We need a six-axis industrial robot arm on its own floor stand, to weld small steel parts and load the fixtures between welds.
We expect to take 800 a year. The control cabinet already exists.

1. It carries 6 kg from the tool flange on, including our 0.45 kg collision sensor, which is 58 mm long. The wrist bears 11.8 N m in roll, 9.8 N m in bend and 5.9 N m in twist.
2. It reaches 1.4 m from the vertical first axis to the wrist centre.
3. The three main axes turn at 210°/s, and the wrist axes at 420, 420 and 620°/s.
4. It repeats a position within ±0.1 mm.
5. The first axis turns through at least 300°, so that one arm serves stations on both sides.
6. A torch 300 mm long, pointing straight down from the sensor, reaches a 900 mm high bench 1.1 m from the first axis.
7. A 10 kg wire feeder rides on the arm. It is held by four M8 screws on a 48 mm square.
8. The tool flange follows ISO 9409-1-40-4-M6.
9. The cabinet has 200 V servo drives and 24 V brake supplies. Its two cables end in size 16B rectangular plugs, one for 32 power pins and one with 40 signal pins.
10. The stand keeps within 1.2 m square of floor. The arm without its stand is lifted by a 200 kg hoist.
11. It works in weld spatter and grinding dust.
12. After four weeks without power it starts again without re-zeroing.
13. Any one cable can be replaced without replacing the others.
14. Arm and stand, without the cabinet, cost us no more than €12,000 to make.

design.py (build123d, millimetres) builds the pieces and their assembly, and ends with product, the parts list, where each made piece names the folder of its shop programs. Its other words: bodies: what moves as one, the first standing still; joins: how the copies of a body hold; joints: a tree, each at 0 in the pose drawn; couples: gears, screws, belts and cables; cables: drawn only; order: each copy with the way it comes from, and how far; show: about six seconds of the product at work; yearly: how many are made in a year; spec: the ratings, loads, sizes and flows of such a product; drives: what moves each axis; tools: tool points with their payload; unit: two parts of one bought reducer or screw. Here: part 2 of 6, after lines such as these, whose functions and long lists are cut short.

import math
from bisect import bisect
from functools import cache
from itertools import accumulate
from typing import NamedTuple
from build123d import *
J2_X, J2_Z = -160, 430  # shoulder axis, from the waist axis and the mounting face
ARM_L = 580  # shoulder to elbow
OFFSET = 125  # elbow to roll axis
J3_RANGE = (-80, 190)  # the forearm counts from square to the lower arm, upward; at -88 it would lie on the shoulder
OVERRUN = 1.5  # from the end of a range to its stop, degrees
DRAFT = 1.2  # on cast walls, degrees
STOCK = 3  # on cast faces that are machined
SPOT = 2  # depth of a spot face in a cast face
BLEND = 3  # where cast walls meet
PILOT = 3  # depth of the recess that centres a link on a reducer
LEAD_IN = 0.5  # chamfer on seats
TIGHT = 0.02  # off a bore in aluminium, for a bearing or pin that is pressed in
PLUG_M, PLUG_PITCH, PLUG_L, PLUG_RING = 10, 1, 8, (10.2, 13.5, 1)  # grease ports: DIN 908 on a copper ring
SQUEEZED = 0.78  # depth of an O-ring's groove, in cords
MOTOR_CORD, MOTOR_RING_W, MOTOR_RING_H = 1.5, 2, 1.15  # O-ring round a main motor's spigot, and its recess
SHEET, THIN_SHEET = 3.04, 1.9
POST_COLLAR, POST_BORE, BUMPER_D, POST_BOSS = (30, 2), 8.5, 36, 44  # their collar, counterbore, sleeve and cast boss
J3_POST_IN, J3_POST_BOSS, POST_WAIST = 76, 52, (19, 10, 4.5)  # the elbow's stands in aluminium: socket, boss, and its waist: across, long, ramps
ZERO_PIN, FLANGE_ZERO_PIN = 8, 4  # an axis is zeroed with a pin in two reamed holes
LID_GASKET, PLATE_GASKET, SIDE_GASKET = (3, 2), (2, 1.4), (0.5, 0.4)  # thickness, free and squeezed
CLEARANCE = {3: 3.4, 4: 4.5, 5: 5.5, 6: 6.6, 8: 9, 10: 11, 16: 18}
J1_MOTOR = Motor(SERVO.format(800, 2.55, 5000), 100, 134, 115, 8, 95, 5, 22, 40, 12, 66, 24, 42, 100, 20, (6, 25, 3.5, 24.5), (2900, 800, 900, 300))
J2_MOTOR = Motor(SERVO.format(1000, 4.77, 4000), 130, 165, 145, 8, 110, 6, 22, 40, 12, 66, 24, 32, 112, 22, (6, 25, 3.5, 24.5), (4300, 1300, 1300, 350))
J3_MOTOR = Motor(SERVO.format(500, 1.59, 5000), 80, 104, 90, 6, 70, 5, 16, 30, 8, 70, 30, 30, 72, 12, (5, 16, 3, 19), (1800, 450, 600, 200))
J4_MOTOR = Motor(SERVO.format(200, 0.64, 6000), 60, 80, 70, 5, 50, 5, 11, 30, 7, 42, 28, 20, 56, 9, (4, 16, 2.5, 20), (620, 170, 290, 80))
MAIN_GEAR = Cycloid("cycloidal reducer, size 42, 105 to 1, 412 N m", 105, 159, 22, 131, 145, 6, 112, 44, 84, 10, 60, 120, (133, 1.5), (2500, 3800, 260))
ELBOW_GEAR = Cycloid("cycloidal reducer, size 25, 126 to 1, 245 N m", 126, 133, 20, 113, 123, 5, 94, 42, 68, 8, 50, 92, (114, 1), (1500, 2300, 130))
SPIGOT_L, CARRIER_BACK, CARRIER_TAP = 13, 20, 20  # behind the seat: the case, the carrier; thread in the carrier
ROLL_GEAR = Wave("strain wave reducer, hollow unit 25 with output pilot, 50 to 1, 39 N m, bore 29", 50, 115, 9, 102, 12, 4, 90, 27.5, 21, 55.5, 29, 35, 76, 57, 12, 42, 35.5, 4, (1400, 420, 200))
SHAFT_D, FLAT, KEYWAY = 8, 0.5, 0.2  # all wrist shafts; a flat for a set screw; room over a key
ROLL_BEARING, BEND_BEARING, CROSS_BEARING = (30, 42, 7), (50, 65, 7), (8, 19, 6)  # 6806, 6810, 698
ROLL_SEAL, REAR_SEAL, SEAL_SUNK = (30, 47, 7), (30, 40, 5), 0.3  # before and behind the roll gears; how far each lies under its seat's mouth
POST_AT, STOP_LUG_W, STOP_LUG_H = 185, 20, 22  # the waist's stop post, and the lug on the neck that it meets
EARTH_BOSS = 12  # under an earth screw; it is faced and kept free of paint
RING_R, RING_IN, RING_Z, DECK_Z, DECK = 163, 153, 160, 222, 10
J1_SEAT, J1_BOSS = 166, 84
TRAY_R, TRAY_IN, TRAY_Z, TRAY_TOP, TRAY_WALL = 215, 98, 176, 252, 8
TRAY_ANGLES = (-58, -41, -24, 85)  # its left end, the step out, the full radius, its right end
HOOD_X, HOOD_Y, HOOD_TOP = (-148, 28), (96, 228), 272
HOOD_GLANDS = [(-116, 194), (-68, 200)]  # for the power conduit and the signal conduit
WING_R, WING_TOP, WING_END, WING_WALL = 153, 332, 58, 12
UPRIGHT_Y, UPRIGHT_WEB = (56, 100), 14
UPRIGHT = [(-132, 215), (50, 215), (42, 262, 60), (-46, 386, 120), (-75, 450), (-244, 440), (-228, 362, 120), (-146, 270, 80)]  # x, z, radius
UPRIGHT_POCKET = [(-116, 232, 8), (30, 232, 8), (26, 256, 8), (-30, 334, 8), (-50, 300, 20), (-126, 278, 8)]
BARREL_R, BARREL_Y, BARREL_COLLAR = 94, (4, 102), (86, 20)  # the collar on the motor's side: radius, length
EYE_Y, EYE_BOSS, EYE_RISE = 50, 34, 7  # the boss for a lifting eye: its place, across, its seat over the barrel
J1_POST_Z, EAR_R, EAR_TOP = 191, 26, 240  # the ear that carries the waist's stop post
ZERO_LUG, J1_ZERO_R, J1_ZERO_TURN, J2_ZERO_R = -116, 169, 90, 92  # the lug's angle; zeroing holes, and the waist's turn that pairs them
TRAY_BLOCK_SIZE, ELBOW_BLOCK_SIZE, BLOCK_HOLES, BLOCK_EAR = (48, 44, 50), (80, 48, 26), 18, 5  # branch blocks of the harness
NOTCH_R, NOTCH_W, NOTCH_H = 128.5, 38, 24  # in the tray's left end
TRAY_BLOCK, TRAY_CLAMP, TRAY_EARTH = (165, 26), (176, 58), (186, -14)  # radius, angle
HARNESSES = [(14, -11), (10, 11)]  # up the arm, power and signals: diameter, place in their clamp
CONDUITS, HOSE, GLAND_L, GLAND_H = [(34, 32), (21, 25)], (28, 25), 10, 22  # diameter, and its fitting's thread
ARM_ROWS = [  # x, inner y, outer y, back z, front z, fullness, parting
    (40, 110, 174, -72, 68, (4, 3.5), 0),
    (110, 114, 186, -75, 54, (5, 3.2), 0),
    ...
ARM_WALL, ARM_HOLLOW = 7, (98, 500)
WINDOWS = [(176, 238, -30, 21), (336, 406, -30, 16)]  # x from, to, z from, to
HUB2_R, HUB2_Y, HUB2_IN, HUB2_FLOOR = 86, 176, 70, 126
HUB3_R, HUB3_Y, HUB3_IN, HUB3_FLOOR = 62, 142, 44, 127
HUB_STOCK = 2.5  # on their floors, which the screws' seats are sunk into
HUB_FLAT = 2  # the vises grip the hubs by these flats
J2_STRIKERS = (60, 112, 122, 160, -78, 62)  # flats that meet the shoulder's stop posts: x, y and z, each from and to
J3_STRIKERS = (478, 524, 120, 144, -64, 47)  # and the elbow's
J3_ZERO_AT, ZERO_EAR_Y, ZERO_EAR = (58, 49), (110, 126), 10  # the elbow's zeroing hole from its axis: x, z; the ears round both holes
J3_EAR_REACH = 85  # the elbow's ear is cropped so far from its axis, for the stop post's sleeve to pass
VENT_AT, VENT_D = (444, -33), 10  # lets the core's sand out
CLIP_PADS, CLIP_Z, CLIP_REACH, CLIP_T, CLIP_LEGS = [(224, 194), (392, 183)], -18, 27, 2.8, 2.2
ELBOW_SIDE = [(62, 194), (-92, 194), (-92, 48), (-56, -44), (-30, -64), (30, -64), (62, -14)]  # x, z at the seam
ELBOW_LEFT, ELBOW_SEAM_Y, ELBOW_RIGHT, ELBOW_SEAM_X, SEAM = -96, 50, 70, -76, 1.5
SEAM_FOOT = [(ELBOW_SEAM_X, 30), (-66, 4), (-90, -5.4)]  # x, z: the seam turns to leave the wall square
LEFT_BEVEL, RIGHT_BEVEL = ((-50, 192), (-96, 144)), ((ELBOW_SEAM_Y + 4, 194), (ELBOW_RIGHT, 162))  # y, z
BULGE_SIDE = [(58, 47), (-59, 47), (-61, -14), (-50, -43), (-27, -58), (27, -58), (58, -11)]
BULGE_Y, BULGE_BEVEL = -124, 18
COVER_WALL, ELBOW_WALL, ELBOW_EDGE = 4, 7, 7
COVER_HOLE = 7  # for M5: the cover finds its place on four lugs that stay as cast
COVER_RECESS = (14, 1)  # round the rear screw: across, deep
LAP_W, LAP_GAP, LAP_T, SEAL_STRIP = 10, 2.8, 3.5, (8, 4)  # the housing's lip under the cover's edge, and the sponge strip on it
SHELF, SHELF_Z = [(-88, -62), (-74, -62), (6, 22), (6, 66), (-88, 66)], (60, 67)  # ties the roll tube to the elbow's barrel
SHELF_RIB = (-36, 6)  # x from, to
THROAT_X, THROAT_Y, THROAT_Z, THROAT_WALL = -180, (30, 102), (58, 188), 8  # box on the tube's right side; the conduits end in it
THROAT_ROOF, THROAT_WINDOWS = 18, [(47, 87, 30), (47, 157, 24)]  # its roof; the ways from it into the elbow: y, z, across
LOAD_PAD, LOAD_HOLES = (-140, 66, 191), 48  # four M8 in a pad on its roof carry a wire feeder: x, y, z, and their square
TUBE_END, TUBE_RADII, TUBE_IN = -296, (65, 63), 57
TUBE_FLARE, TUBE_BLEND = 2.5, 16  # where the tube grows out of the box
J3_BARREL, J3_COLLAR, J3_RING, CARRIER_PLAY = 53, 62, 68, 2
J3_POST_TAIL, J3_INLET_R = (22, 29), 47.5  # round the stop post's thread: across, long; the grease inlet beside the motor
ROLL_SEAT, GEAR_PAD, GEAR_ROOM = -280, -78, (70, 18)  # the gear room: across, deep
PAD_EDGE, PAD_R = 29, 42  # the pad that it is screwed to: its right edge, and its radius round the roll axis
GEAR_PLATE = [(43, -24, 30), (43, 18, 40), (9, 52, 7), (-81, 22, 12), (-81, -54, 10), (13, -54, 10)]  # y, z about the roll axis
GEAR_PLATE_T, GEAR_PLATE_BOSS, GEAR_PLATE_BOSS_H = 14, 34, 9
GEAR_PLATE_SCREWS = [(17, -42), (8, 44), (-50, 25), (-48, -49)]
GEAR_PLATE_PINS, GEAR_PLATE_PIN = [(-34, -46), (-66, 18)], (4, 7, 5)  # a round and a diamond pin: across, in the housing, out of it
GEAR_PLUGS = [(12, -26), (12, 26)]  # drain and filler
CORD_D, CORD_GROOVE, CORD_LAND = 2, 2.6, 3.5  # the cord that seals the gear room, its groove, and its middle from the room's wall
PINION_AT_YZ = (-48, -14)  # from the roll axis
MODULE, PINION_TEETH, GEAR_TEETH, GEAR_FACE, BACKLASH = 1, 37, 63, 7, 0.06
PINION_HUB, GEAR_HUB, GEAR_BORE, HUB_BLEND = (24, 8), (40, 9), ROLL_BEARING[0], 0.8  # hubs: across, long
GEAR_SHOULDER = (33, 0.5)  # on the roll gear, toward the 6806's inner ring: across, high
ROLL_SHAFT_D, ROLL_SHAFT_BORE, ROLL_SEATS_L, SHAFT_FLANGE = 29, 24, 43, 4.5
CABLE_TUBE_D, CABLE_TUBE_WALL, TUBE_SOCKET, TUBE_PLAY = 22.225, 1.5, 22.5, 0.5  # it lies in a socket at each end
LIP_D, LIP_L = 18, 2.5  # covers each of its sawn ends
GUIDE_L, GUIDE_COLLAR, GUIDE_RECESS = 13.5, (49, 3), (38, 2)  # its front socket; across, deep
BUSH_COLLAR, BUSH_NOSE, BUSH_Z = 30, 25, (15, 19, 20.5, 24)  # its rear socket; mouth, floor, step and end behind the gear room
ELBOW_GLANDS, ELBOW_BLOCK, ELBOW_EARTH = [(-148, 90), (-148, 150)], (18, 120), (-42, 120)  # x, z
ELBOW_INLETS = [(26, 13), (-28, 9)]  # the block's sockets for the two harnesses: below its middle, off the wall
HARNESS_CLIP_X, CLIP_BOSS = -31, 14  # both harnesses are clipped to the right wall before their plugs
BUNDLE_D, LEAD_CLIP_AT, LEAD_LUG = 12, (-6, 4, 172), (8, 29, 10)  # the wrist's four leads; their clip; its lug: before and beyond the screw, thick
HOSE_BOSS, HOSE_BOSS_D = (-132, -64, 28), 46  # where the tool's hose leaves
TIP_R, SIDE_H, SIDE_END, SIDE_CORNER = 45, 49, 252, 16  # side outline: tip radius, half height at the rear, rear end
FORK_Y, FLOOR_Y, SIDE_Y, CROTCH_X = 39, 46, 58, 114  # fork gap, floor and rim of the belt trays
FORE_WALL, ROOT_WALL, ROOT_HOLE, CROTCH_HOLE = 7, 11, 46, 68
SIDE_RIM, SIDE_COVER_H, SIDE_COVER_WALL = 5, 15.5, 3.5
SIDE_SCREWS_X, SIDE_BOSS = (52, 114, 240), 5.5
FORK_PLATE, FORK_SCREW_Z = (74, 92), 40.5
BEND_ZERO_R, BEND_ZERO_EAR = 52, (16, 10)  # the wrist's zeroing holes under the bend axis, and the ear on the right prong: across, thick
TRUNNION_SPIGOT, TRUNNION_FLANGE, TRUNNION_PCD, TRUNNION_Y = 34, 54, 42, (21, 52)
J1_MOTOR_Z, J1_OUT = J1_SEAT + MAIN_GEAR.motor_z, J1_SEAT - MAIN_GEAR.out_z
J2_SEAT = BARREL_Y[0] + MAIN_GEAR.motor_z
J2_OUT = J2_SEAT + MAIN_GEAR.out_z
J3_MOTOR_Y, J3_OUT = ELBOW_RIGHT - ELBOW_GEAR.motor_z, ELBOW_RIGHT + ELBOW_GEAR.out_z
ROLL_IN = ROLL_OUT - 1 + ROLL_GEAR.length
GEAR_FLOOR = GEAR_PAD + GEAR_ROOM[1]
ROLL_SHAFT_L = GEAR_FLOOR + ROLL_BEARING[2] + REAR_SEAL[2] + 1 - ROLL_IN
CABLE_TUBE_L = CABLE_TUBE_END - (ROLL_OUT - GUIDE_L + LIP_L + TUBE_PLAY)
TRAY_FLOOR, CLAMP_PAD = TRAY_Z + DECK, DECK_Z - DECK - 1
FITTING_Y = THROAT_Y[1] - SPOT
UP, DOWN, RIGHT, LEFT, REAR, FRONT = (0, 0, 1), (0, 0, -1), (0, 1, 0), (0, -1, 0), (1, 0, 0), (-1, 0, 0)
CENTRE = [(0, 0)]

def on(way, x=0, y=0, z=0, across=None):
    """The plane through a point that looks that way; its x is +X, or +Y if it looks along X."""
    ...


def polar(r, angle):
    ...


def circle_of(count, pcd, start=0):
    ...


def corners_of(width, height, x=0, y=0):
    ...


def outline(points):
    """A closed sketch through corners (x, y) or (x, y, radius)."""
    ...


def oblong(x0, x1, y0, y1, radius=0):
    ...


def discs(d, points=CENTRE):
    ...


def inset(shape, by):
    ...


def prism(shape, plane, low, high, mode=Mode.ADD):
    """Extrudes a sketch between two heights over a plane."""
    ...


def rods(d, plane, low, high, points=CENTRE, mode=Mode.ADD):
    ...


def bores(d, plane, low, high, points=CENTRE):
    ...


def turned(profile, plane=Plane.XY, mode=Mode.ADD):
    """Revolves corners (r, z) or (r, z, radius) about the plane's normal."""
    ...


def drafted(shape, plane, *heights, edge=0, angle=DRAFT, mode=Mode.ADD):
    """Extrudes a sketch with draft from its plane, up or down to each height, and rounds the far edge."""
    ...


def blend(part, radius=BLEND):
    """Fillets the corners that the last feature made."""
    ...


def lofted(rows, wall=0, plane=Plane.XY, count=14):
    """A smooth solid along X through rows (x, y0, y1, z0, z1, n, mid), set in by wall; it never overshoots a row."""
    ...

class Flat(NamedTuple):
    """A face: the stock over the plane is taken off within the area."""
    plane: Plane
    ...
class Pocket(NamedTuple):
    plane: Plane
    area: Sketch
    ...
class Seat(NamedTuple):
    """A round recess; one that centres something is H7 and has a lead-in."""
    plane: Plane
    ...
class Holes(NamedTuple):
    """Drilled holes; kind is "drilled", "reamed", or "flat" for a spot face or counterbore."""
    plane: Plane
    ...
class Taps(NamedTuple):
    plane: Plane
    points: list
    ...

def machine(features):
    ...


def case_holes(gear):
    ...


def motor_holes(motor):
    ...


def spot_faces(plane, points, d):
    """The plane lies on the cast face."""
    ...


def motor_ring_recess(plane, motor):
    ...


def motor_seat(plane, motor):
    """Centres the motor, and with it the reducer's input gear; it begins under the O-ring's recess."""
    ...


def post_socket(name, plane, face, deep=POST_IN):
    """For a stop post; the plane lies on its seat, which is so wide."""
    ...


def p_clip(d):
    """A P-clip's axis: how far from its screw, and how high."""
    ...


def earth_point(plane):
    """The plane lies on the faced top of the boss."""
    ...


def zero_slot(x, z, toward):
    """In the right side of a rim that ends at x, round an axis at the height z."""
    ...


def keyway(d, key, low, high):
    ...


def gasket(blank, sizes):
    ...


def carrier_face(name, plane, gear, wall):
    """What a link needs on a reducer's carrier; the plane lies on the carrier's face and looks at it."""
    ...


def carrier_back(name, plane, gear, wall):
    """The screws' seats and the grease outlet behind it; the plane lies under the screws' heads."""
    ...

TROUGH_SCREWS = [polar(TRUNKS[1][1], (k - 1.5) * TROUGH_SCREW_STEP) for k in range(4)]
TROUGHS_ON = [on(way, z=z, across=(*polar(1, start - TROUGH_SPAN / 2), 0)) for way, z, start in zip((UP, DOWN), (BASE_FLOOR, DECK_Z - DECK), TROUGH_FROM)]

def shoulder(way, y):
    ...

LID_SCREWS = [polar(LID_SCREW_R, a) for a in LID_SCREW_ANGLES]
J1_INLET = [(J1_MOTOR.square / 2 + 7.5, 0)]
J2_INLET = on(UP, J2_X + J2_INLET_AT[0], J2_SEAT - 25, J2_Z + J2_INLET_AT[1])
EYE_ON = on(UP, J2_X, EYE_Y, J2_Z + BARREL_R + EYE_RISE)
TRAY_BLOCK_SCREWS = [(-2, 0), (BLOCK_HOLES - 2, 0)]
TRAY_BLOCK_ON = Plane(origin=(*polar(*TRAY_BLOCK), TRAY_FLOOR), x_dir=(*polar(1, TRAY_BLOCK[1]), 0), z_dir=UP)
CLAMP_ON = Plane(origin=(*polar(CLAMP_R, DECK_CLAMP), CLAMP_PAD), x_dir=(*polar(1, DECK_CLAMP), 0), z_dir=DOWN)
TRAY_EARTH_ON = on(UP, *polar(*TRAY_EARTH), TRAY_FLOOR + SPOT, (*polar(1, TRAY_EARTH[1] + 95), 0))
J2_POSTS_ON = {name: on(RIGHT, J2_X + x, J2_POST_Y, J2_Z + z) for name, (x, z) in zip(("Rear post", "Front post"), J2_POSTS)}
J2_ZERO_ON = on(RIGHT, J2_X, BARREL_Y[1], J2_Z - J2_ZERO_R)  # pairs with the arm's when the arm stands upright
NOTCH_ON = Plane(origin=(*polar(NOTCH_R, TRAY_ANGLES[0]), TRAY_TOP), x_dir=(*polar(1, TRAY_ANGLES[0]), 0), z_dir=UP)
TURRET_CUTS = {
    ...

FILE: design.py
    "J1 motor seat": motor_seat(on(UP, z=J1_MOTOR_Z), J1_MOTOR),
    "J1 case screws": Taps(on(DOWN, z=J1_SEAT), case_holes(MAIN_GEAR), MAIN_GEAR.screw, 15),
    **post_socket("Waist post", on(DOWN, -POST_AT, 0, J1_POST_Z), BUMPER_D + 2),
    "J1 zeroing hole": Holes(on(DOWN, z=RING_Z), [polar(J1_ZERO_R, -ZERO_LUG)], ZERO_PIN, 40, "reamed"),
    "Trunk clamp pad": Flat(CLAMP_ON, oblong(-23, 29, -14, 14, 10), STOCK + 1),
    "Trunk clamp screw": Taps(CLAMP_ON, CENTRE, 5, DECK + 3),
    "Trough screws": Taps(TROUGHS_ON[1], TROUGH_SCREWS, 4, 6.1),
    "J1 motor face": Flat(on(UP, z=J1_MOTOR_Z), oblong(-62, 78, -62, UPRIGHT_Y[0] - 1, 12)),
    "J1 motor O-ring": motor_ring_recess(on(UP, z=J1_MOTOR_Z), J1_MOTOR),
    "J1 motor screws": Taps(on(UP, z=J1_MOTOR_Z), motor_holes(J1_MOTOR), J1_MOTOR.screw, 12),
    "J1 grease inlet": Taps(on(UP, z=J1_MOTOR_Z), J1_INLET, PLUG_M, 23, PLUG_PITCH),
    "Lid screws": Taps(on(UP, z=TRAY_TOP), LID_SCREWS, 5, 10),
    "Notch for the motor leads": Pocket(NOTCH_ON.offset(1), oblong(-NOTCH_W / 2, NOTCH_W / 2, -12, 20, 10), NOTCH_H + 1),
    "Branch block screws": Taps(TRAY_BLOCK_ON, TRAY_BLOCK_SCREWS, 4, DECK + 2),
    **earth_point(TRAY_EARTH_ON),
    "Harness clamp screw": Taps(on(UP, z=TRAY_FLOOR), [polar(*TRAY_CLAMP)], 5, DECK + 2),
    **{f"Seat of the M{m} fitting": spot_faces(on(UP, z=HOOD_TOP), [p], d + 12) for p, (d, m) in zip(HOOD_GLANDS, CONDUITS)},
    **{f"M{m} fitting": Taps(on(UP, z=HOOD_TOP - SPOT), [p], m, TRAY_WALL + 3, 1.5) for p, (d, m) in zip(HOOD_GLANDS, CONDUITS)},
    "J2 inlet seat": Holes(J2_INLET.offset(10), CENTRE, 18, 10, "flat"),
    "J2 grease inlet": Taps(J2_INLET, CENTRE, PLUG_M, 36, PLUG_PITCH),
    # For an eye bolt DIN 580 M12 (340 kg). The robot hangs from it within 6 degrees of level, with J2 at -45 and J3 at -70.
    # The hole is blind: 8 of iron stay between the drill's point and the reducer's grease.
    "Lifting eye seat": spot_faces(EYE_ON.offset(SPOT), CENTRE, EYE_BOSS + 3),
    "Lifting eye": Taps(EYE_ON, CENTRE, 12, 22),
    "Barrel end": Flat(shoulder(RIGHT, BARREL_Y[1]), discs(2 * J2_ZERO_R + 20)),
    "J2 case recess": Seat(shoulder(RIGHT, BARREL_Y[1]), MAIN_GEAR.od + 3, BARREL_Y[1] - J2_SEAT, False),
    "J2 case seat": Seat(shoulder(RIGHT, J2_SEAT), MAIN_GEAR.spigot, SPIGOT_L + 1),
    "J2 motor seat": motor_seat(shoulder(LEFT, BARREL_Y[0]), J2_MOTOR),
    "J2 case screws": Taps(shoulder(RIGHT, J2_SEAT), case_holes(MAIN_GEAR), MAIN_GEAR.screw, 15),
    **{key: cut for name, plane in J2_POSTS_ON.items() for key, cut in post_socket(name, plane, POST_BOSS + 1).items()},
    "J2 zeroing hole": Holes(J2_ZERO_ON, CENTRE, ZERO_PIN, 12, "reamed"),
    "J2 motor face": Flat(shoulder(LEFT, BARREL_Y[0]), discs(2 * BARREL_R)),
    "J2 motor O-ring": motor_ring_recess(shoulder(LEFT, BARREL_Y[0]), J2_MOTOR),
    "J2 motor screws": Taps(shoulder(LEFT, BARREL_Y[0]), motor_holes(J2_MOTOR), J2_MOTOR.screw, 15),
}


def tray_plan():
    """The cable tray from above: it follows the ring at its left end, then steps out."""
    left, step, wide, right = TRAY_ANGLES
    near = RING_R - 4
    with BuildSketch() as plan:
        with BuildLine():
            Line(polar(TRAY_IN, left), polar(near, left))
            CenterArc((0, 0), near, left, step - left)
            Line(polar(near, step), polar(TRAY_R, wide))
            CenterArc((0, 0), TRAY_R, wide, right - wide)
            Line(polar(TRAY_R, right), polar(TRAY_IN, right))
            CenterArc((0, 0), TRAY_IN, left, right - left)
        make_face()
        fillet(plan.vertices(), 10)
    return plan.sketch


def wing_wall():
    """The curved wall that braces the shoulder round the front and the left of the waist motor."""
    lean = math.tan(math.radians(DRAFT)) * (WING_TOP - DECK_Z)
    inner = WING_R - WING_WALL - lean
    foot = [(inner, DECK_Z - 0.1, BLEND), (inner - 4, DECK_Z - 0.1), (inner - 4, DECK_Z - 2), (WING_R + 4, DECK_Z - 2), (WING_R + 4, DECK_Z - 0.1), (WING_R, DECK_Z - 0.1, BLEND)]
    with BuildPart() as wing:
        turned([*foot, (WING_R - lean, WING_TOP, 4), (WING_R - WING_WALL, WING_TOP, 4)])
        side = [(-WING_R - 9, DECK_Z - 3), (WING_END + 4, DECK_Z - 3), (WING_END - 2, WING_TOP - 14, 16), (-20, WING_TOP + 2), (-WING_R - 9, WING_TOP + 2)]
        prism(outline(side), on(LEFT), 0, RING_R, Mode.INTERSECT)
    with BuildPart() as front:  # rises into the barrel
        turned([*foot, (WING_R - 2 * lean, 2 * WING_TOP - DECK_Z), (WING_R - WING_WALL + lean, 2 * WING_TOP - DECK_Z)])
        prism(outline([(0, 0), (UPRIGHT_Y[0] + 12, 0), (UPRIGHT_Y[0] + 12, WING_TOP + 14), (20, WING_TOP + 14), (0, WING_TOP)]), on(REAR), -RING_R, 0, Mode.INTERSECT)
        add(wing.part)
    return front.part


@cache
def turret_outside():
    parting, y0, y1, collar_r, collar_l = on(UP, z=TRAY_Z), *BARREL_Y, *BARREL_COLLAR
    with BuildPart() as upright:
        prism(outline(UPRIGHT), on(LEFT), -UPRIGHT_Y[1], -UPRIGHT_Y[0])
        fillet(upright.faces().filter_by(Axis.Y).edges().filter_by(lambda e: DECK_Z < e.center().Z < J2_Z + 5), 8)
    with BuildPart() as turret:
        turned([(0, RING_Z - STOCK), (RING_R - 0.6, RING_Z - STOCK), (RING_R, TRAY_Z), (RING_R - 1, DECK_Z, 4), (0, DECK_Z)])
        drafted(tray_plan(), parting, TRAY_TOP - TRAY_Z)
        drafted(oblong(*HOOD_X, *HOOD_Y, 22), parting, HOOD_TOP - TRAY_Z, edge=7)
        prism(oblong(-POST_AT - EAR_R, -RING_IN + 8, -EAR_R, EAR_R, 18), Plane.XY, J1_POST_Z - SPOT, EAR_TOP)
        drafted(oblong(-16, 8, -14, 14, 5), on(UP, *polar(J1_ZERO_R, ZERO_LUG), TRAY_Z, (*polar(1, ZERO_LUG), 0)), 20, -12, edge=3)
        drafted(oblong(-53, 68, -53, 52, 14), on(UP, z=DECK_Z - 1), J1_MOTOR_Z + STOCK - DECK_Z + 1, angle=3)  # motor pad
        blend(turret)
        add(wing_wall())
        add(upright.part)
        turned([(0, y0 + collar_l), (BARREL_R, y0 + collar_l, 4), (BARREL_R, y1 + STOCK), (0, y1 + STOCK)], shoulder(RIGHT, 0))
        blend(turret)
        rods(EYE_BOSS, EYE_ON, -EYE_RISE - 4, SPOT)
        blend(turret)
        rods(2 * collar_r, shoulder(RIGHT, y0), -STOCK, collar_l + 1)
        rods(2 * ZERO_PIN + 2, J2_ZERO_ON, -4, STOCK)
        for plane in J2_POSTS_ON.values():
            rods(POST_BOSS, plane, -12, SPOT)
    return turret.part


def gear_chamber(gear, motor):
    """Half the section of the cored room behind a cycloidal reducer, from its seat toward the motor."""
    seat, room, spigot = gear.spigot / 2 - STOCK, gear.chamber / 2, motor.spigot / 2 - STOCK
    back, out = 20 - gear.motor_z, -gear.motor_z - 9
    return [(seat, 2), (seat, -SPIGOT_L + 2), (room, -SPIGOT_L + 2), (room, back, 2), (spigot, back), (spigot, out), (0, out)]


def tray_room():
    wall = TRAY_WALL
    with BuildSketch() as tray:
        add(inset(tray_plan(), wall + 1))
        add(oblong(0, 58, 0, UPRIGHT_Y[1] + wall + 4, 8), mode=Mode.SUBTRACT)
        add(oblong(0, HOOD_X[1] + wall + 1, 0, TRAY_R), mode=Mode.SUBTRACT)
        add(discs(16, LID_SCREWS), mode=Mode.SUBTRACT)
    return tray.sketch


@cache
def turret_rooms():
    """The groove under the deck, the tray, the hood, the two gear chambers and the pocket in the upright."""
    under, wall = DECK_Z - DECK, TRAY_WALL
    with BuildPart() as rooms:
        turned([(0, RING_Z - 9), (RING_IN, RING_Z - 9), (RING_IN, under, 6), (J1_BOSS, under, 6), (J1_BOSS, J1_SEAT - STOCK), (0, J1_SEAT - STOCK)])
        prism(oblong(-17, 25, -10, 10, 8), CLAMP_ON, -4, STOCK, Mode.SUBTRACT)
        turned([(0, 5), (MAIN_GEAR.spigot / 2 - STOCK, 5), *gear_chamber(MAIN_GEAR, J1_MOTOR)[1:]], on(DOWN, z=J1_SEAT))
        prism(tray_room(), Plane.XY, TRAY_FLOOR, TRAY_TOP + 5)
        bores(EARTH_BOSS, TRAY_EARTH_ON, -SPOT - 1, SPOT)
        prism(oblong(HOOD_X[0] + wall + 1, HOOD_X[1] - wall - 1, UPRIGHT_Y[1] + wall, HOOD_Y[1] - wall - 1, 14), Plane.XY, TRAY_FLOOR, HOOD_TOP - wall)
        prism(oblong(0, HOOD_X[1] + 16, UPRIGHT_Y[1] + 16, TRAY_R - 24), Plane.XY, TRAY_FLOOR, TRAY_TOP - wall)
        mouth, recess = BARREL_Y[1] - J2_SEAT + 9, MAIN_GEAR.od / 2 - 1.5
        turned([(0, mouth), (recess, mouth), (recess, 2), *gear_chamber(MAIN_GEAR, J2_MOTOR)], shoulder(RIGHT, J2_SEAT))
        prism(outline(UPRIGHT_POCKET), on(LEFT), UPRIGHT_WEB - UPRIGHT_Y[1], 2 - UPRIGHT_Y[0])
    return rooms.part


def make_turret():
    with BuildPart() as turret:
        add(turret_outside())
        add(turret_rooms(), mode=Mode.SUBTRACT)
        machine(TURRET_CUTS)
    return turret.part


def lid_blank():
    with BuildSketch() as blank:
        add(inset(tray_plan(), 1))
        add(oblong(0, 47, 0, UPRIGHT_Y[1] + 2), mode=Mode.SUBTRACT)
        add(oblong(0, HOOD_X[1] + 1, 0, TRAY_R), mode=Mode.SUBTRACT)
        add(discs(CLEARANCE[5], LID_SCREWS), mode=Mode.SUBTRACT)
    return blank.sketch


def lid_gasket_blank():
    with BuildSketch() as blank:
        add(lid_blank())
        add(tray_room(), mode=Mode.SUBTRACT)
    return blank.sketch


def make_lid_gasket():
    return gasket(lid_gasket_blank(), LID_GASKET)


def make_tray_lid():
    with BuildPart() as lid:
        extrude(lid_blank(), amount=SHEET)
    return lid.part


# ================================================================ lower arm
HUB2_WALL, HUB3_WALL = HUB2_FLOOR - J2_OUT, HUB3_FLOOR - J3_OUT
ARM_ZEROS = [(-J2_ZERO_R, 0), (ARM_L + J3_ZERO_AT[0], J3_ZERO_AT[1])]  # x, z
ARM_CUTS = {
    "J2 hub face": Flat(on(LEFT, y=J2_OUT - PILOT), discs(4 * HUB2_R)),
    "J3 hub face": Flat(on(LEFT, ARM_L, J3_OUT - PILOT), discs(5 * HUB3_R)),
    **carrier_face("J2", on(LEFT, y=J2_OUT), MAIN_GEAR, HUB2_WALL),
    **carrier_face("J3", on(LEFT, ARM_L, J3_OUT), ELBOW_GEAR, HUB3_WALL),
    **carrier_back("J2", on(RIGHT, y=HUB2_FLOOR), MAIN_GEAR, HUB2_WALL),
    **carrier_back("J3", on(RIGHT, ARM_L, HUB3_FLOOR), ELBOW_GEAR, HUB3_WALL),
    "Zeroing holes": Holes(on(RIGHT, y=ZERO_EAR_Y[1]), [(x, -z) for x, z in ARM_ZEROS], ZERO_PIN, 20, "reamed"),
    "Sand hole": Holes(on(LEFT, y=J3_OUT), [VENT_AT], VENT_D, 16),
    **{f"Clip pad {k}": Flat(on(RIGHT, x, y, CLIP_Z), oblong(-34, 34, -60, 60)) for k, (x, y) in enumerate(CLIP_PADS, 1)},
    **{f"Clip screw {k}": Taps(on(RIGHT, x, y, CLIP_Z), CENTRE, 6, 17) for k, (x, y) in enumerate(CLIP_PADS, 1)},
}


@cache
def arm_outside():
    y2, y3 = J2_OUT - PILOT - STOCK, J3_OUT - PILOT - STOCK
    with BuildPart() as arm:
        add(lofted(ARM_ROWS))
        turned([(0, y2), (HUB2_R, y2), (HUB2_R, HUB2_Y, 9), (0, HUB2_Y)], on(RIGHT))
        blend(arm, 5)
        turned([(0, y3), (HUB3_R, y3), (HUB3_R, y3 + 18, 3), (HUB3_R - 5, y3 + 22, 3), (HUB3_R - 6, HUB3_Y, 6), (0, HUB3_Y)], on(RIGHT, ARM_L))
        blend(arm)
        for x, r in ((0, HUB2_R), (ARM_L, HUB3_R)):
            for way in (UP, DOWN):
                prism(oblong(x - 30, x + 30, -200, 200), on(way), r - HUB_FLAT, r + 1, Mode.SUBTRACT)
        for *pad, back, front in (J2_STRIKERS, J3_STRIKERS):
            drafted(oblong(*pad, 6), Plane.XY, front, back, edge=2)
        for (x, z), inward in zip(ARM_ZEROS, (1, -1)):
            drafted(oblong(*sorted((x - inward * ZERO_EAR, x + inward * 3 * ZERO_EAR)), *ZERO_EAR_Y, 3), Plane.XY, z + ZERO_EAR, -ZERO_EAR, edge=2)
        split(bisect_by=Plane((ARM_L, 0, 0), z_dir=(J3_ZERO_AT[0], 0, J3_ZERO_AT[1])).offset(J3_EAR_REACH), keep=Keep.BOTTOM)
        for x, y in CLIP_PADS:
            drafted(oblong(x - 13, x + 13, y - 26, y + STOCK, 4), Plane.XY, 6, CLIP_Z - CLIP_REACH - 7, edge=2)
    return arm.part


def window(x0, x1, z0, z1):
    """A core window in the arm's inner wall, with draft from the parting."""
    return outline([(x0, 0), (x0 + 1, z0, 11), (x1 - 1, z0, 11), (x1, 0), (x1 - 1, z1, 11), (x0 + 1, z1, 11)])


@cache
def arm_rooms():
    with BuildPart() as rooms:
        add(lofted(ARM_ROWS, ARM_WALL))
        prism(oblong(*ARM_HOLLOW, 0, 2 * HUB2_Y), Plane.XY, -HUB2_R, HUB2_R, Mode.INTERSECT)
        for opening in WINDOWS:
            prism(window(*opening), on(LEFT), -150, -108)
        turned([(0, HUB2_FLOOR + HUB_STOCK), (HUB2_IN - 2, HUB2_FLOOR + HUB_STOCK, 8), (HUB2_IN, HUB2_Y + 14), (0, HUB2_Y + 14)], on(RIGHT))
        turned([(0, HUB3_FLOOR + HUB_STOCK), (HUB3_IN, HUB3_FLOOR + HUB_STOCK, 2), (HUB3_IN + 1, HUB3_Y + 8), (0, HUB3_Y + 8)], on(RIGHT, ARM_L))
    return rooms.part


def make_lower_arm():
    with BuildPart() as arm:
        add(arm_outside())
        add(arm_rooms(), mode=Mode.SUBTRACT)
        machine(ARM_CUTS)
    return arm.part


# ================================================================ elbow
def roll(way, x, y=0):
    return on(way, x, y, OFFSET)


def bevel(a, b, x=0, along=0.0):
    """The plane of the elbow's bevel from a to b (y, z), looking out, with its origin that share of the way along."""
    y, z = (u + (v - u) * along for u, v in zip(a, b))
    normal = Vector(0, a[1] - b[1], b[0] - a[0]).normalized()
    return Plane(origin=(x, y, z), x_dir=REAR, z_dir=normal if normal.Z > 0 else -normal)


def facet(a, b, along, y):
    """The plane of the elbow's drafted wall from a to b (x, z), looking out, with its origin that share of the way along."""
    out, slope = Vector(b[1] - a[1], 0, a[0] - b[0]).normalized(), math.tan(math.radians(DRAFT))
    point = Vector(a[0] + (b[0] - a[0]) * along, y, a[1] + (b[1] - a[1]) * along) - out * (slope * (ELBOW_SEAM_Y + 2 - y))
    return Plane(origin=point, x_dir=Vector(b[0] - a[0], 0, b[1] - a[1]), z_dir=out + Vector(0, -slope, 0))


COVER_SCREWS = {  # where each head lies, and the lug under it: x from, to, y from, to
    "left": (on(LEFT, -66, ELBOW_LEFT, 61), (-21, 8, -7, 7)),
    "top": (bevel(*LEFT_BEVEL, -14, 0.2), (-74, 8, -7, 7)),
    "rear": (facet(ELBOW_SIDE[-1], ELBOW_SIDE[0], 0.63, 43), (-7, 7, -20, 5)),
    "bottom": (facet(ELBOW_SIDE[-2], ELBOW_SIDE[-1], 0.68, 31), (-7, 7, -22, 7)),
}
COVER_HEADS = {name: seat for name, (seat, lug) in COVER_SCREWS.items()} | {"rear": on(REAR, *COVER_SCREWS["rear"][0].origin).offset(-COVER_RECESS[1])}
COVER_GRIP = {name: COVER_WALL - (COVER_RECESS[1] + 0.2) * (name == "rear") for name in COVER_SCREWS}


def j3_post():
    """Where the elbow's stop post stands, x and z: the arm's front meets it at one end of the range, and its back at the other."""
    (a, b), (c, d) = polar(1, 180 + J3_RANGE[0] - OVERRUN), polar(1, 180 + J3_RANGE[1] + OVERRUN)
    front, back = J3_STRIKERS[5] + BUMPER_D / 2, J3_STRIKERS[4] - BUMPER_D / 2
    return (front * d - back * b) / (a * d - b * c), (back * a - front * c) / (a * d - b * c)


ELBOW_INSIDE = ELBOW_RIGHT - ELBOW_WALL
J3_POST_ON = on(RIGHT, j3_post()[0], FITTING_Y, j3_post()[1])
J3_ZERO_ON = on(RIGHT, -J3_ZERO_AT[1], ELBOW_RIGHT, J3_ZERO_AT[0])  # pairs with the arm's when the forearm stands square to it
J3_INLET = on(LEFT, 0, J3_MOTOR_Y, J3_INLET_R)
ELBOW_BLOCK_ON = on(LEFT, ELBOW_BLOCK[0], ELBOW_INSIDE, ELBOW_BLOCK[1], DOWN)
ELBOW_BLOCK_SCREWS = [(-BLOCK_HOLES / 2, 0), (BLOCK_HOLES / 2, 0)]
ELBOW_EARTH_ON = on(LEFT, ELBOW_EARTH[0], ELBOW_INSIDE - SPOT, ELBOW_EARTH[1])
HARNESS_CLIPS_ON = [on(LEFT, HARNESS_CLIP_X, ELBOW_INSIDE - high + p_clip(d)[1], ELBOW_BLOCK[1] - below, DOWN) for (d, _), (below, high) in zip(HARNESSES, ELBOW_INLETS)]
LEAD_CLIP_ON = on(DOWN, *LEAD_CLIP_AT, RIGHT).offset(-BUNDLE_D / 2 - CLIP_T)  # it hangs beside its lug, which the gear plate passes under
LEAD_LUG_ON = on(UP, *LEAD_CLIP_ON.from_local_coords((CLIP_REACH, 0, CLIP_LEGS)))
LOAD_SCREWS = corners_of(LOAD_HOLES, LOAD_HOLES)
GEAR_SCREW_X = GEAR_FLOOR - 1 - GEAR_FACE - GEAR_HUB[1] / 2
PAD_AREA = outline(GEAR_PLATE) & oblong(-200, PAD_EDGE + 2, -200, 200)
ELBOW_CUTS = {
    "J3 case face": Flat(on(RIGHT, y=ELBOW_RIGHT), discs(2 * J3_RING + 26)),
    "J3 case seat": Seat(on(RIGHT, y=ELBOW_RIGHT), ELBOW_GEAR.spigot, SPIGOT_L + 1),
    "J3 carrier room": Seat(on(RIGHT, y=ELBOW_RIGHT - SPIGOT_L - 1), ELBOW_GEAR.out_d + 2 * CARRIER_PLAY, CARRIER_BACK + CARRIER_PLAY - SPIGOT_L - 1, False),

    "J3 motor seat": motor_seat(on(LEFT, y=J3_MOTOR_Y), J3_MOTOR),
    "J3 case screws": Taps(on(RIGHT, y=ELBOW_RIGHT), case_holes(ELBOW_GEAR), ELBOW_GEAR.screw, 12),
    "J3 zeroing hole": Holes(J3_ZERO_ON, CENTRE, ZERO_PIN, 10, "reamed"),
    **post_socket("Elbow post", J3_POST_ON, POST_BOSS + 1, J3_POST_IN),
    **{f"Seat of the M{m} fitting": spot_faces(on(RIGHT, x, THROAT_Y[1], z), CENTRE, d + 12) for (x, z), (d, m) in zip(ELBOW_GLANDS, CONDUITS)},
    **{f"M{m} fitting": Taps(on(RIGHT, x, FITTING_Y, z), CENTRE, m, THROAT_WALL + 1, 1.5) for (x, z), (d, m) in zip(ELBOW_GLANDS, CONDUITS)},
    "J4 zeroing slot": zero_slot(TUBE_END, OFFSET, FRONT),
    "J3 motor face": Flat(on(LEFT, y=J3_MOTOR_Y), discs(2 * J3_BARREL + 8), STOCK + 1),
    "J3 motor O-ring": motor_ring_recess(on(LEFT, y=J3_MOTOR_Y), J3_MOTOR),
    "J3 motor screws": Taps(on(LEFT, y=J3_MOTOR_Y), motor_holes(J3_MOTOR), J3_MOTOR.screw, 14),
    "J3 grease inlet": Taps(J3_INLET, CENTRE, PLUG_M, 23, PLUG_PITCH),
    "Branch block screws": Taps(ELBOW_BLOCK_ON, ELBOW_BLOCK_SCREWS, 4, ELBOW_WALL + 2),
    **earth_point(ELBOW_EARTH_ON),
    **{f"Harness clip screw {k + 1}": Taps(plane, [(p_clip(HARNESSES[k][0])[0], 0)], 5, ELBOW_RIGHT + 2 - plane.origin.Y) for k, plane in enumerate(HARNESS_CLIPS_ON)},
    "Lead clip screw": Taps(LEAD_LUG_ON, CENTRE, 6, LEAD_LUG[2] + 2),
    "Load pad": Flat(on(UP, *LOAD_PAD), oblong(-LOAD_HOLES, LOAD_HOLES - 8, -LOAD_HOLES, LOAD_HOLES)),
    "Load screws": Taps(on(UP, *LOAD_PAD), LOAD_SCREWS, 8, 14),
    "Tube mouth": Flat(roll(FRONT, TUBE_END), discs(5 * TUBE_IN)),
    "J4 flange recess": Seat(roll(FRONT, TUBE_END), ROLL_GEAR.od + 1, ROLL_SEAT - TUBE_END, False),
    "J4 reducer seat": Seat(roll(FRONT, ROLL_SEAT), ROLL_GEAR.body, 24),
    "J4 reducer screws": Taps(roll(FRONT, ROLL_SEAT), circle_of(ROLL_GEAR.count, ROLL_GEAR.pcd), ROLL_GEAR.screw, 13),
    "Hose fitting seat": Holes(on(FRONT, *HOSE_BOSS).offset(STOCK + 1), CENTRE, HOSE_BOSS_D + 2, STOCK + 1, "flat"),
    "Hose fitting": Taps(on(FRONT, *HOSE_BOSS), CENTRE, HOSE[1], GLAND_L + 4, 1.5),
    "Gear plate face": Flat(roll(REAR, GEAR_PAD), PAD_AREA, STOCK + 0.5),
    "Rim of the gear room": Flat(roll(REAR, GEAR_PAD), discs(2 * PAD_R + 3), 4),
    "Seal seat": Seat(roll(REAR, GEAR_PAD), ROLL_SEAL[1], ROLL_SEAL[2] + SEAL_SUNK),
    "Gear plate screws": Taps(roll(REAR, GEAR_PAD), GEAR_PLATE_SCREWS, 5, 9.5),
    "Gear plate pins": Holes(roll(REAR, GEAR_PAD), GEAR_PLATE_PINS, GEAR_PLATE_PIN[0] - TIGHT, GEAR_PLATE_PIN[1], "reamed"),
    "Key way, left": Holes(on(LEFT, GEAR_SCREW_X, ELBOW_LEFT, OFFSET), CENTRE, 5, 12),  # to the roll gear's set screws; the sponge strip covers them
    "Key way, top": Holes(on(UP, GEAR_SCREW_X, 0, ELBOW_SIDE[0][1]), CENTRE, 5, 13),
    **{f"Cover screw, {name}": Taps(seat.offset(-COVER_GRIP[name]), CENTRE, 5, 10.5, pointed=True) for name, seat in COVER_HEADS.items()},
}
COVER_CUTS = {
    "Recess": Holes(COVER_HEADS["rear"].offset(2), CENTRE, COVER_RECESS[0], 2, "flat"),
    **{f"Cover screw, {name}": Holes(seat, CENTRE, COVER_HOLE, COVER_WALL + 1) for name, seat in COVER_HEADS.items()},
}


@cache
def elbow_skin(wall=0):
    """The faceted box that housing and cover are cut from; with a wall, the room inside."""
    side = inset(outline(ELBOW_SIDE), wall) if wall else outline(ELBOW_SIDE)
    with BuildPart() as skin:
        drafted(side, on(LEFT, y=ELBOW_SEAM_Y + 2), ELBOW_SEAM_Y + 2 - ELBOW_LEFT - wall)
        split(bisect_by=bevel(*LEFT_BEVEL).offset(-wall), keep=Keep.BOTTOM)
        fillet(skin.edges().filter_by(lambda e: e.center().Y < ELBOW_SEAM_Y), max(ELBOW_EDGE - wall, 2))
        split(bisect_by=on(LEFT, y=ELBOW_SEAM_Y), keep=Keep.TOP)
        extrude(skin.faces().sort_by(Axis.Y)[-1], amount=ELBOW_RIGHT - ELBOW_SEAM_Y - wall, dir=RIGHT)
        split(bisect_by=bevel(*RIGHT_BEVEL).offset(-wall), keep=Keep.BOTTOM)
    return skin.part


def bulge(wall=0):
    """The cover's bulge over the elbow motor's encoder."""
    with BuildPart() as part:
        for y, lean, back in ((ELBOW_LEFT + 10, 0.1, 0), (BULGE_Y + wall, 1.5, BULGE_BEVEL)):
            with BuildSketch(on(LEFT, y=y)) as side:
                add(inset(outline(BULGE_SIDE), wall + lean))
                add(oblong(-99, BULGE_SIDE[0][0] - back - wall, -99, 99), mode=Mode.INTERSECT)
                fillet(side.vertices(), 7 - wall)
        loft(ruled=True)
        fillet(part.faces().sort_by(Axis.Y)[0].edges(), 5 - wall)
    return part.part


def cover_share(gap=0):
    """All that lies behind and left of the seam."""
    with BuildPart() as share:
        with BuildSketch() as side:
            add(outline([(ELBOW_SEAM_X, 300), *SEAM_FOOT, (SEAM_FOOT[-1][0], -200), (200, -200), (200, 300)]))
            if gap:
                offset(amount=-gap)
        prism(side.sketch, on(LEFT), gap - ELBOW_SEAM_Y, 200)
    return share.part


@cache
def cover_outside():
    with BuildPart() as cover:
        add(elbow_skin())
        add(bulge())
        blend(cover)
        add(cover_share(SEAM), mode=Mode.INTERSECT)
    return cover.part


def open_room(wall, beyond):
    """The room inside a wall, carried straight on so far beyond the seam."""
    with BuildPart() as room:
        add(elbow_skin(wall))
        split(bisect_by=on(LEFT, y=ELBOW_SEAM_Y - 5), keep=Keep.TOP)
        extrude(room.faces().sort_by(Axis.Y)[-1], amount=5 + beyond, dir=RIGHT)
    return room.part


@cache
def cover_rooms():
    with BuildPart() as rooms:
        add(open_room(COVER_WALL, 5))
        add(bulge(COVER_WALL))
    return rooms.part


def make_elbow_cover():
    with BuildPart() as cover:
        add(cover_outside())
        add(cover_rooms(), mode=Mode.SUBTRACT)
        machine(COVER_CUTS)
    return cover.part


def seam_band(outer, inner, far):
    """What lies between two depths under the elbow's skin, up to so far beyond the seam."""
    with BuildPart() as band:
        add(elbow_skin(outer))
        add(open_room(inner, ELBOW_RIGHT), mode=Mode.SUBTRACT)
        add(cover_share(far), mode=Mode.SUBTRACT)
    return band.part


def cover_lugs(mode=Mode.ADD):
    for seat, lug in COVER_SCREWS.values():
        prism(oblong(*lug, 3), seat, -COVER_WALL - 15, -COVER_WALL + 2 * (mode == Mode.SUBTRACT), mode)


@cache
def cover_seals():
    """Four lengths of self-adhesive sponge strip on the lip, from lug to lug; the cover squeezes them by 30%."""
    (wide, thick), lip = SEAL_STRIP, COVER_WALL + LAP_GAP
    with BuildPart() as strip:
        add(seam_band(lip - thick, lip, SEAM + 1 + wide))
        add(cover_share(SEAM + 1), mode=Mode.INTERSECT)
        cover_lugs(Mode.SUBTRACT)
    return strip.solids().sort_by(Axis.Z)


def make_cover_seal(k):
    with BuildPart() as seal:
        add(cover_seals()[k])
    return seal.part


def throat_side(wall=0, roof=0):
    (low, high), front = THROAT_Z, ELBOW_SIDE[1][0]
    rear = front if wall else front + ELBOW_WALL - 0.5
    return outline([(rear, high - roof), (THROAT_X + wall, high - roof, 12 - wall), (THROAT_X + wall, low + wall, 12 - wall), (rear, low + wall)])


def post_boss(mode=Mode.ADD):
    """It grows out of the front wall, the throat's floor and the shelf."""
    tail, long = J3_POST_TAIL
    turned([(0, SPOT), (J3_POST_BOSS / 2, SPOT), (J3_POST_BOSS / 2, -J3_POST_IN - 7, 6), (tail / 2, -J3_POST_IN - 7, BLEND), (tail / 2, -J3_POST_IN - long, BLEND), (0, -J3_POST_IN - long)], J3_POST_ON, mode)


@cache
def elbow_outside():
    front, (r0, r1), lip = ELBOW_SIDE[1][0], TUBE_RADII, COVER_WALL + LAP_GAP
    with BuildPart() as bracing:  # a shelf from the front wall, a rib under it on the barrel, and a collar round that
        prism(outline(SHELF), Plane.XY, *SHELF_Z)
        prism(oblong(*SHELF_RIB, SHELF[2][1] + 1, ELBOW_SEAM_Y), Plane.XY, J3_BARREL - 24, SHELF_Z[0])
        rods(2 * J3_COLLAR, on(RIGHT), ELBOW_SEAM_Y - SEAM - LAP_W, ELBOW_SEAM_Y + 1)
        add(elbow_skin(lip), mode=Mode.INTERSECT)
    with BuildPart() as housing:
        add(elbow_skin())
        rods(HOSE_BOSS_D, on(FRONT, *HOSE_BOSS), HOSE_BOSS[0] - ELBOW_SEAM_X - 2, STOCK - 1)
        add(elbow_skin(ELBOW_WALL), mode=Mode.SUBTRACT)
        add(cover_share(), mode=Mode.SUBTRACT)
        add(seam_band(lip, lip + LAP_T, SEAM + LAP_W))
        add(bracing.part)
        root = [(r0 + TUBE_FLARE, -front - 6), (r0 + TUBE_FLARE, -front - 2), (r0, -front + 3, TUBE_BLEND)]
        turned([(0, -front - 6), *root, (r1, STOCK - TUBE_END), (0, STOCK - TUBE_END)], roll(FRONT, 0))
        prism(throat_side(), on(LEFT), -THROAT_Y[1], -THROAT_Y[0])
        drafted(oblong(-LOAD_HOLES / 2 - 8, LOAD_HOLES / 2 + 8, -LOAD_HOLES / 2 - 8, LOAD_HOLES / 2 + 8, 8), on(UP, *LOAD_PAD[:2], THROAT_Z[1] - 1), LOAD_PAD[2] + SPOT + 1 - THROAT_Z[1])
        post_boss()
        y0, y1 = J3_MOTOR_Y - STOCK, ELBOW_RIGHT + STOCK
        turned([(0, y0), (J3_BARREL, y0), (J3_BARREL, ELBOW_SEAM_Y), (J3_RING, ELBOW_SEAM_Y, 2), (J3_RING, y1), (0, y1)], on(RIGHT))
        rods(17, J3_INLET, -26, STOCK)
        rods(2 * ZERO_PIN + 2, J3_ZERO_ON, -17, -1)
        rods(EARTH_BOSS, ELBOW_EARTH_ON, -SPOT - 1, SPOT)
        for plane, (d, across) in zip(HARNESS_CLIPS_ON, HARNESSES):
            prism(oblong(-4, p_clip(d)[0] + CLIP_BOSS / 2, -CLIP_BOSS / 2, CLIP_BOSS / 2, 5), plane, plane.origin.Y - ELBOW_INSIDE - 1, 0)
        prism(oblong(-CLIP_BOSS / 2, CLIP_BOSS / 2, -LEAD_LUG[0], LEAD_LUG[1], 3), LEAD_LUG_ON, -LEAD_LUG[2], 0)
        prism(inset(PAD_AREA, 2), roll(REAR, 0), front + 6, GEAR_PAD + STOCK)
        rods(2 * PAD_R, roll(REAR, 0), front + 6, GEAR_PAD + STOCK)
        cover_lugs()
    return housing.part


@cache
def elbow_rooms():
    """The roll tube's bore, the throat with its windows, the way for the tool's hose and the elbow's gear chamber."""
    seat, mouth, front, seal = ROLL_GEAR.body / 2 - STOCK, ROLL_GEAR.od / 2 - 2.5, -ELBOW_SIDE[1][0], ROLL_SEAL[1] / 2 - STOCK
    tube = [(0, -GEAR_PAD - 9), (seal, -GEAR_PAD - 9), (seal, front), (TUBE_IN + 1, front, 6), (TUBE_IN, -ROLL_SEAT - 24, 10)]
    tube += [(seat, -ROLL_SEAT - 20), (seat, STOCK - ROLL_SEAT), (mouth, STOCK - ROLL_SEAT), (mouth, 9 - TUBE_END), (0, 9 - TUBE_END)]
    with BuildPart() as rooms:
        prism(throat_side(THROAT_WALL, THROAT_ROOF), on(LEFT), THROAT_WALL - THROAT_Y[1], -THROAT_Y[0] - THROAT_WALL)
        post_boss(Mode.SUBTRACT)
        turned(tube, roll(FRONT, 0))
        for y, z, across in THROAT_WINDOWS:
            rods(across, on(REAR, -front, y, z), -4, ELBOW_WALL + LAP_T + 1)
        rods(0.8 * HOSE[1], on(FRONT, *HOSE_BOSS), HOSE_BOSS[0] - ELBOW_SEAM_X - 12, 9)
        turned([(0, 9), (ELBOW_GEAR.spigot / 2 - STOCK, 9), *gear_chamber(ELBOW_GEAR, J3_MOTOR)[1:]], on(RIGHT, y=ELBOW_RIGHT))
    return rooms.part


def make_elbow_housing():
    with BuildPart() as housing:
        add(elbow_outside())
        add(elbow_rooms(), mode=Mode.SUBTRACT)
        machine(ELBOW_CUTS)
    return housing.part


# ================================================================ roll drive
GEAR_PLATE_TOP, REAR_SEAL_Z = GEAR_PLATE_T + GEAR_PLATE_BOSS_H, ROLL_BEARING[2] + REAR_SEAL[2] + SEAL_SUNK
GEAR_RIM, J4_MOTOR_FACE = on(DOWN, z=-GEAR_ROOM[1]), on(UP, *PINION_AT_YZ, GEAR_PLATE_T)


def from_rim(points):
    return [(y, -z) for y, z in points]


def cord_line(by=0.0):
    """Round the gear and the pinion, seen from the rim: the middle of the cord, or a line so far outside it."""
    with BuildSketch() as line:
        add(discs(GEAR_ROOM[0]))
        add(discs(J4_MOTOR.spigot, from_rim([PINION_AT_YZ])))
        offset(amount=CORD_LAND + 6)
        offset(amount=by - 6)
    return line.sketch


GEAR_PLATE_CUTS = {
    "Motor O-ring": motor_ring_recess(J4_MOTOR_FACE, J4_MOTOR),
    "Motor seat": Seat(J4_MOTOR_FACE.offset(-MOTOR_RING_H), J4_MOTOR.spigot, GEAR_PLATE_T + GEAR_ROOM[1] - MOTOR_RING_H + 0.5),
    "Motor screws": Taps(J4_MOTOR_FACE, motor_holes(J4_MOTOR), J4_MOTOR.screw, 10.2),
    "Grease plugs": Taps(on(UP, z=GEAR_PLATE_T), GEAR_PLUGS, PLUG_M, GEAR_PLATE_T + 2, PLUG_PITCH),
    "Gear room": Seat(GEAR_RIM, *GEAR_ROOM, False),
    "Cord groove": Pocket(GEAR_RIM, cord_line(CORD_GROOVE / 2) - cord_line(-CORD_GROOVE / 2), SQUEEZED * CORD_D),
    "Bearing seat": Seat(on(DOWN), ROLL_BEARING[1] - TIGHT, ROLL_BEARING[2]),
    "Rear seal seat": Seat(on(DOWN, z=ROLL_BEARING[2]), REAR_SEAL[1], REAR_SEAL[2] + SEAL_SUNK),
    "Collar of the tube bush": Holes(on(DOWN, z=REAR_SEAL_Z), CENTRE, BUSH_COLLAR, BUSH_Z[2] - REAR_SEAL_Z, "flat"),
    "Nose of the tube bush": Seat(on(UP, z=GEAR_PLATE_TOP), BUSH_NOSE, GEAR_PLATE_TOP - BUSH_Z[2] + 0.5),
    "Plate screws": Holes(GEAR_RIM, from_rim(GEAR_PLATE_SCREWS), CLEARANCE[5], GEAR_PLATE_T + GEAR_ROOM[1] + 1),
    "Pins": Holes(GEAR_RIM, from_rim(GEAR_PLATE_PINS), GEAR_PLATE_PIN[0], GEAR_PLATE_PIN[2] + 1, "reamed"),
}


def make_gear_plate():
    """Holds the roll motor and is the case of its two gears. The pitch line runs at 11.5 m/s, so they dip in fluid grease (NLGI 00), which
    also feeds the open bearing. A lip seal at each end of the room, the cord and the motor's seals keep it in; the lips face the grease, so the
    0.14 bar of a warm room presses them on. It slides off the roll shaft and the cable tube, along the leads."""
    with BuildPart() as plate:
        prism(outline(GEAR_PLATE), Plane.XY, -GEAR_ROOM[1], GEAR_PLATE_T)
        rods(GEAR_PLATE_BOSS, Plane.XY, GEAR_PLATE_T, GEAR_PLATE_TOP)
        machine(GEAR_PLATE_CUTS)
    return plate.part


def make_gear_room_cord():
    path = (GEAR_RIM.offset(-SQUEEZED * CORD_D / 2) * cord_line()).wire()
    with BuildPart() as cord:
        sweep(Plane(origin=path @ 0, z_dir=path % 0) * discs(CORD_D), path)
    return cord.part


def flank(teeth, backlash, steps=4):
    """Half a tooth of 20 degrees from root to tip: radius, and angle from the tooth's middle."""
    pitch = MODULE * teeth / 2
    base, root, tip = pitch * math.cos(math.radians(20)), pitch - 1.25 * MODULE, pitch + MODULE

    def involute(r):
        a = math.acos(min(base / r, 1))
        return math.tan(a) - a

    half = (math.pi * MODULE / 2 - backlash) / (2 * pitch) + involute(pitch)
    return [(r, math.degrees(half - involute(r))) for r in (root + (tip - root) * k / steps for k in range(steps + 1))]


def toothed(teeth):
    side, step = flank(teeth, BACKLASH), 360 / teeth
    with BuildSketch() as wheel:
        with BuildLine():
            for k in range(teeth):
                up, down = ([polar(r, k * step + way * a) for r, a in side] for way in (-1, 1))
                Spline(*up)
                RadiusArc(up[-1], down[-1], -side[-1][0])
                Spline(*down)
                RadiusArc(down[0], polar(side[0][0], (k + 1) * step - side[0][1]), -side[0][0])
        make_face()
    return wheel.sketch


def set_screws(bore, hub):
    """Two tapped holes in a gear's hub, a quarter turn apart; the first is over the shaft's flat or key."""
    z, reach = GEAR_FACE + hub[1] / 2, (hub[0] - bore) / 2 + 2
    return {"Set screw 1": Taps(on(REAR, hub[0] / 2, 0, z), CENTRE, 4, reach), "Set screw 2": Taps(on(RIGHT, 0, hub[0] / 2, z), CENTRE, 4, reach)}


def spur_gear(teeth, bore, hub, key=None, shoulder=None):
    start, end = -shoulder[1] if shoulder else 0, GEAR_FACE + hub[1]
    with BuildPart() as gear:
        extrude(toothed(teeth), amount=GEAR_FACE)
        rods(hub[0], Plane.XY, 1, end)
        blend(gear, HUB_BLEND)
        if shoulder:
            rods(shoulder[0], Plane.XY, start, 0)
        Seat(on(DOWN, z=start), bore, end - start).cut()
        machine(set_screws(bore, hub))
        if key:
            keyway(bore, key, 0, end)
    return gear.part


def make_roll_pinion():
    return spur_gear(PINION_TEETH, J4_MOTOR.shaft, PINION_HUB, J4_MOTOR.key)


def make_roll_gear():
    """Its shoulder keeps the bearing in its seat by the inner ring, clear of the standing outer one."""
    return spur_gear(GEAR_TEETH, GEAR_BORE, GEAR_HUB, shoulder=GEAR_SHOULDER)


def input_flange(gear):
    """Spigot and flange of a shaft on a strain wave unit's input end, which lies on z = 0."""
    spigot, r = gear.bore / 2 - 0.01, gear.in_d / 2
    return [(spigot - LEAD_IN, -3), (spigot, LEAD_IN - 3), (spigot, 0), (r, 0), (r, SHAFT_FLANGE)]


def shaft_flat(d, z0, z1):
    return Flat(on(REAR, d / 2 - FLAT), oblong(-d, d, z0, z1), 2)


ROLL_JOURNAL = GEAR_BORE / 2 - 0.005  # h5, hardened and ground: seal, gear and bearing slide on; the flange screws' driver passes it
ROLL_SHANK = [(ROLL_SHAFT_D / 2, SHAFT_FLANGE), (ROLL_SHAFT_D / 2, ROLL_SHAFT_L - ROLL_SEATS_L - 6), (ROLL_JOURNAL, ROLL_SHAFT_L - ROLL_SEATS_L)]
ROLL_END = [(ROLL_JOURNAL, ROLL_SHAFT_L - 2), (ROLL_JOURNAL - 1, ROLL_SHAFT_L)]
ROLL_SHAFT_CUTS = {
    "Flange screws": Holes(on(DOWN), circle_of(6, ROLL_GEAR.in_pcd), CLEARANCE[3], SHAFT_FLANGE + 0.5),
    "Flat for the gear": shaft_flat(GEAR_BORE, GEAR_SCREW_X - ROLL_IN - 3.5, GEAR_SCREW_X - ROLL_IN + 3.5),
}


def make_roll_shaft():
    with BuildPart() as shaft:
        turned([(ROLL_SHAFT_BORE / 2, -3), *input_flange(ROLL_GEAR), *ROLL_SHANK, *ROLL_END, (ROLL_SHAFT_BORE / 2, ROLL_SHAFT_L)])
        machine(ROLL_SHAFT_CUTS)
    return shaft.part


def make_cable_tube():
    """Lies inside the spinning roll shaft, 0.9 clear of it, and guards the wrist motors' leads."""
    with BuildPart() as tube:
        rods(CABLE_TUBE_D, Plane.XY, 0, CABLE_TUBE_L)
        bores(CABLE_TUBE_D - 2 * CABLE_TUBE_WALL, Plane.XY, 0, CABLE_TUBE_L)
    return tube.part


def tube_end(mouth, floor, end):
    """The inside of a socket for the cable tube: the side of the tube, and the side of the leads."""
    r, lip = TUBE_SOCKET / 2, LIP_D / 2
    return [(r + 1, mouth), (r, mouth + 1), (r, floor), (lip, floor)], [(lip + 1.5, end), (lip, end - 1.5)]


def bush_profiles():
    (mouth, floor, step, end), collar, nose, c = BUSH_Z, BUSH_COLLAR / 2 - 0.05, BUSH_NOSE / 2 - 0.05, LEAD_IN
    return [(collar, mouth), (collar, step), (nose, step), (nose, end - c), (nose - c, end)], *tube_end(mouth, floor, end)


def guide_profiles():
    (collar, thick), (recess, deep), c = GUIDE_COLLAR, GUIDE_RECESS, LEAD_IN
    collar, thick, body = collar / 2 - 0.05, thick - 0.1, ROOT_HOLE / 2 - 0.05
    outside = [(collar, 0), (collar, thick), (body, thick), (body, GUIDE_L - c), (body - c, GUIDE_L)]
    tube_side, lead_side = tube_end(deep, GUIDE_L - LIP_L, GUIDE_L)
    return outside, [(recess / 2, 0), (recess / 2, deep), *tube_side], lead_side


def make_tube_bush():
    """The cable tube's rear socket, and the leads' grommet in the gear plate. The tube keeps it off the end of the roll shaft."""
    outside, tube_side, lead_side = bush_profiles()
    with BuildPart() as bush:
        turned(outside + lead_side + tube_side[::-1])
    return bush.part


def make_tube_guide():
    """The cable tube's front socket; its collar is shut in between the forearm and the roll reducer's output."""
    outside, tube_side, lead_side = guide_profiles()
    with BuildPart() as guide:
        turned(outside + lead_side + tube_side[::-1])
    return guide.part


# ================================================================ forearm
SIDE_LEAN = math.tan(math.radians(DRAFT)) * SIDE_Y  # what the draft takes off the outline at the rim
SIDE_SCREWS = [(x, way * (TIP_R + (SIDE_H - TIP_R) * min(x, 100) / 100 - SIDE_LEAN - SIDE_BOSS - 1.5 * (x > 200))) for x in SIDE_SCREWS_X for way in (1, -1)]
FORK_SCREWS = [(0, -FORK_SCREW_Z), (0, FORK_SCREW_Z)]


def side_outline(by=0.0):
    """The forearm from the side, set in by so much: a round tip that widens to the motor bay."""
    r, h, end = TIP_R - by, SIDE_H - by, SIDE_END - by
    slope = math.degrees(math.atan((SIDE_H - TIP_R) / 100))
    with BuildSketch() as side:
        with BuildLine():
            top = polar(r, 90 + slope)
            CenterArc((0, 0), r, 90 + slope, 180 - 2 * slope)
            Polyline(top, (100, h), (end, h), (end, -h), (100, -h), (top[0], -top[1]))
        make_face()
        fillet(side.vertices().group_by(Axis.X)[-1], max(SIDE_CORNER - by, 5))
    return side.sketch


def belt_tray(rim, boss, corner):
    """The room inside the rim, which leaves a boss for each screw of the cover."""
    with BuildSketch() as tray:
        add(side_outline(SIDE_LEAN + rim))
        add(discs(2 * boss, SIDE_SCREWS), mode=Mode.SUBTRACT)
        if corner:
            offset(amount=-corner)
            offset(amount=corner)
    return tray.sketch


def right_tray():
    """On the right, the floor leaves a boss round the wrist bearing."""
    with BuildSketch() as tray:
        add(belt_tray(SIDE_RIM, SIDE_BOSS, 0))
        Circle(TIP_R - 5, mode=Mode.SUBTRACT)
        offset(amount=-4.1)
        offset(amount=4.1)
    return tray.sketch


TRAY_DEPTH, BAY_Y = SIDE_Y - FLOOR_Y, FORK_Y - 1
BEARING_Y = TRUNNION_Y[1] - 3  # outer face of the wrist bearing
SIDE_FACE = oblong(-150, SIDE_END + 8, -150, 150)
BEND_ZERO_ON = on(RIGHT, 0, FORK_Y + BEND_ZERO_EAR[1], -BEND_ZERO_R)  # pairs with the wrist's when the flange looks down


def output_pin(gear):
    """Between two screws of a strain wave unit's output."""
    return polar(gear.out_pcd / 2, 180 - 180 / gear.out_count)
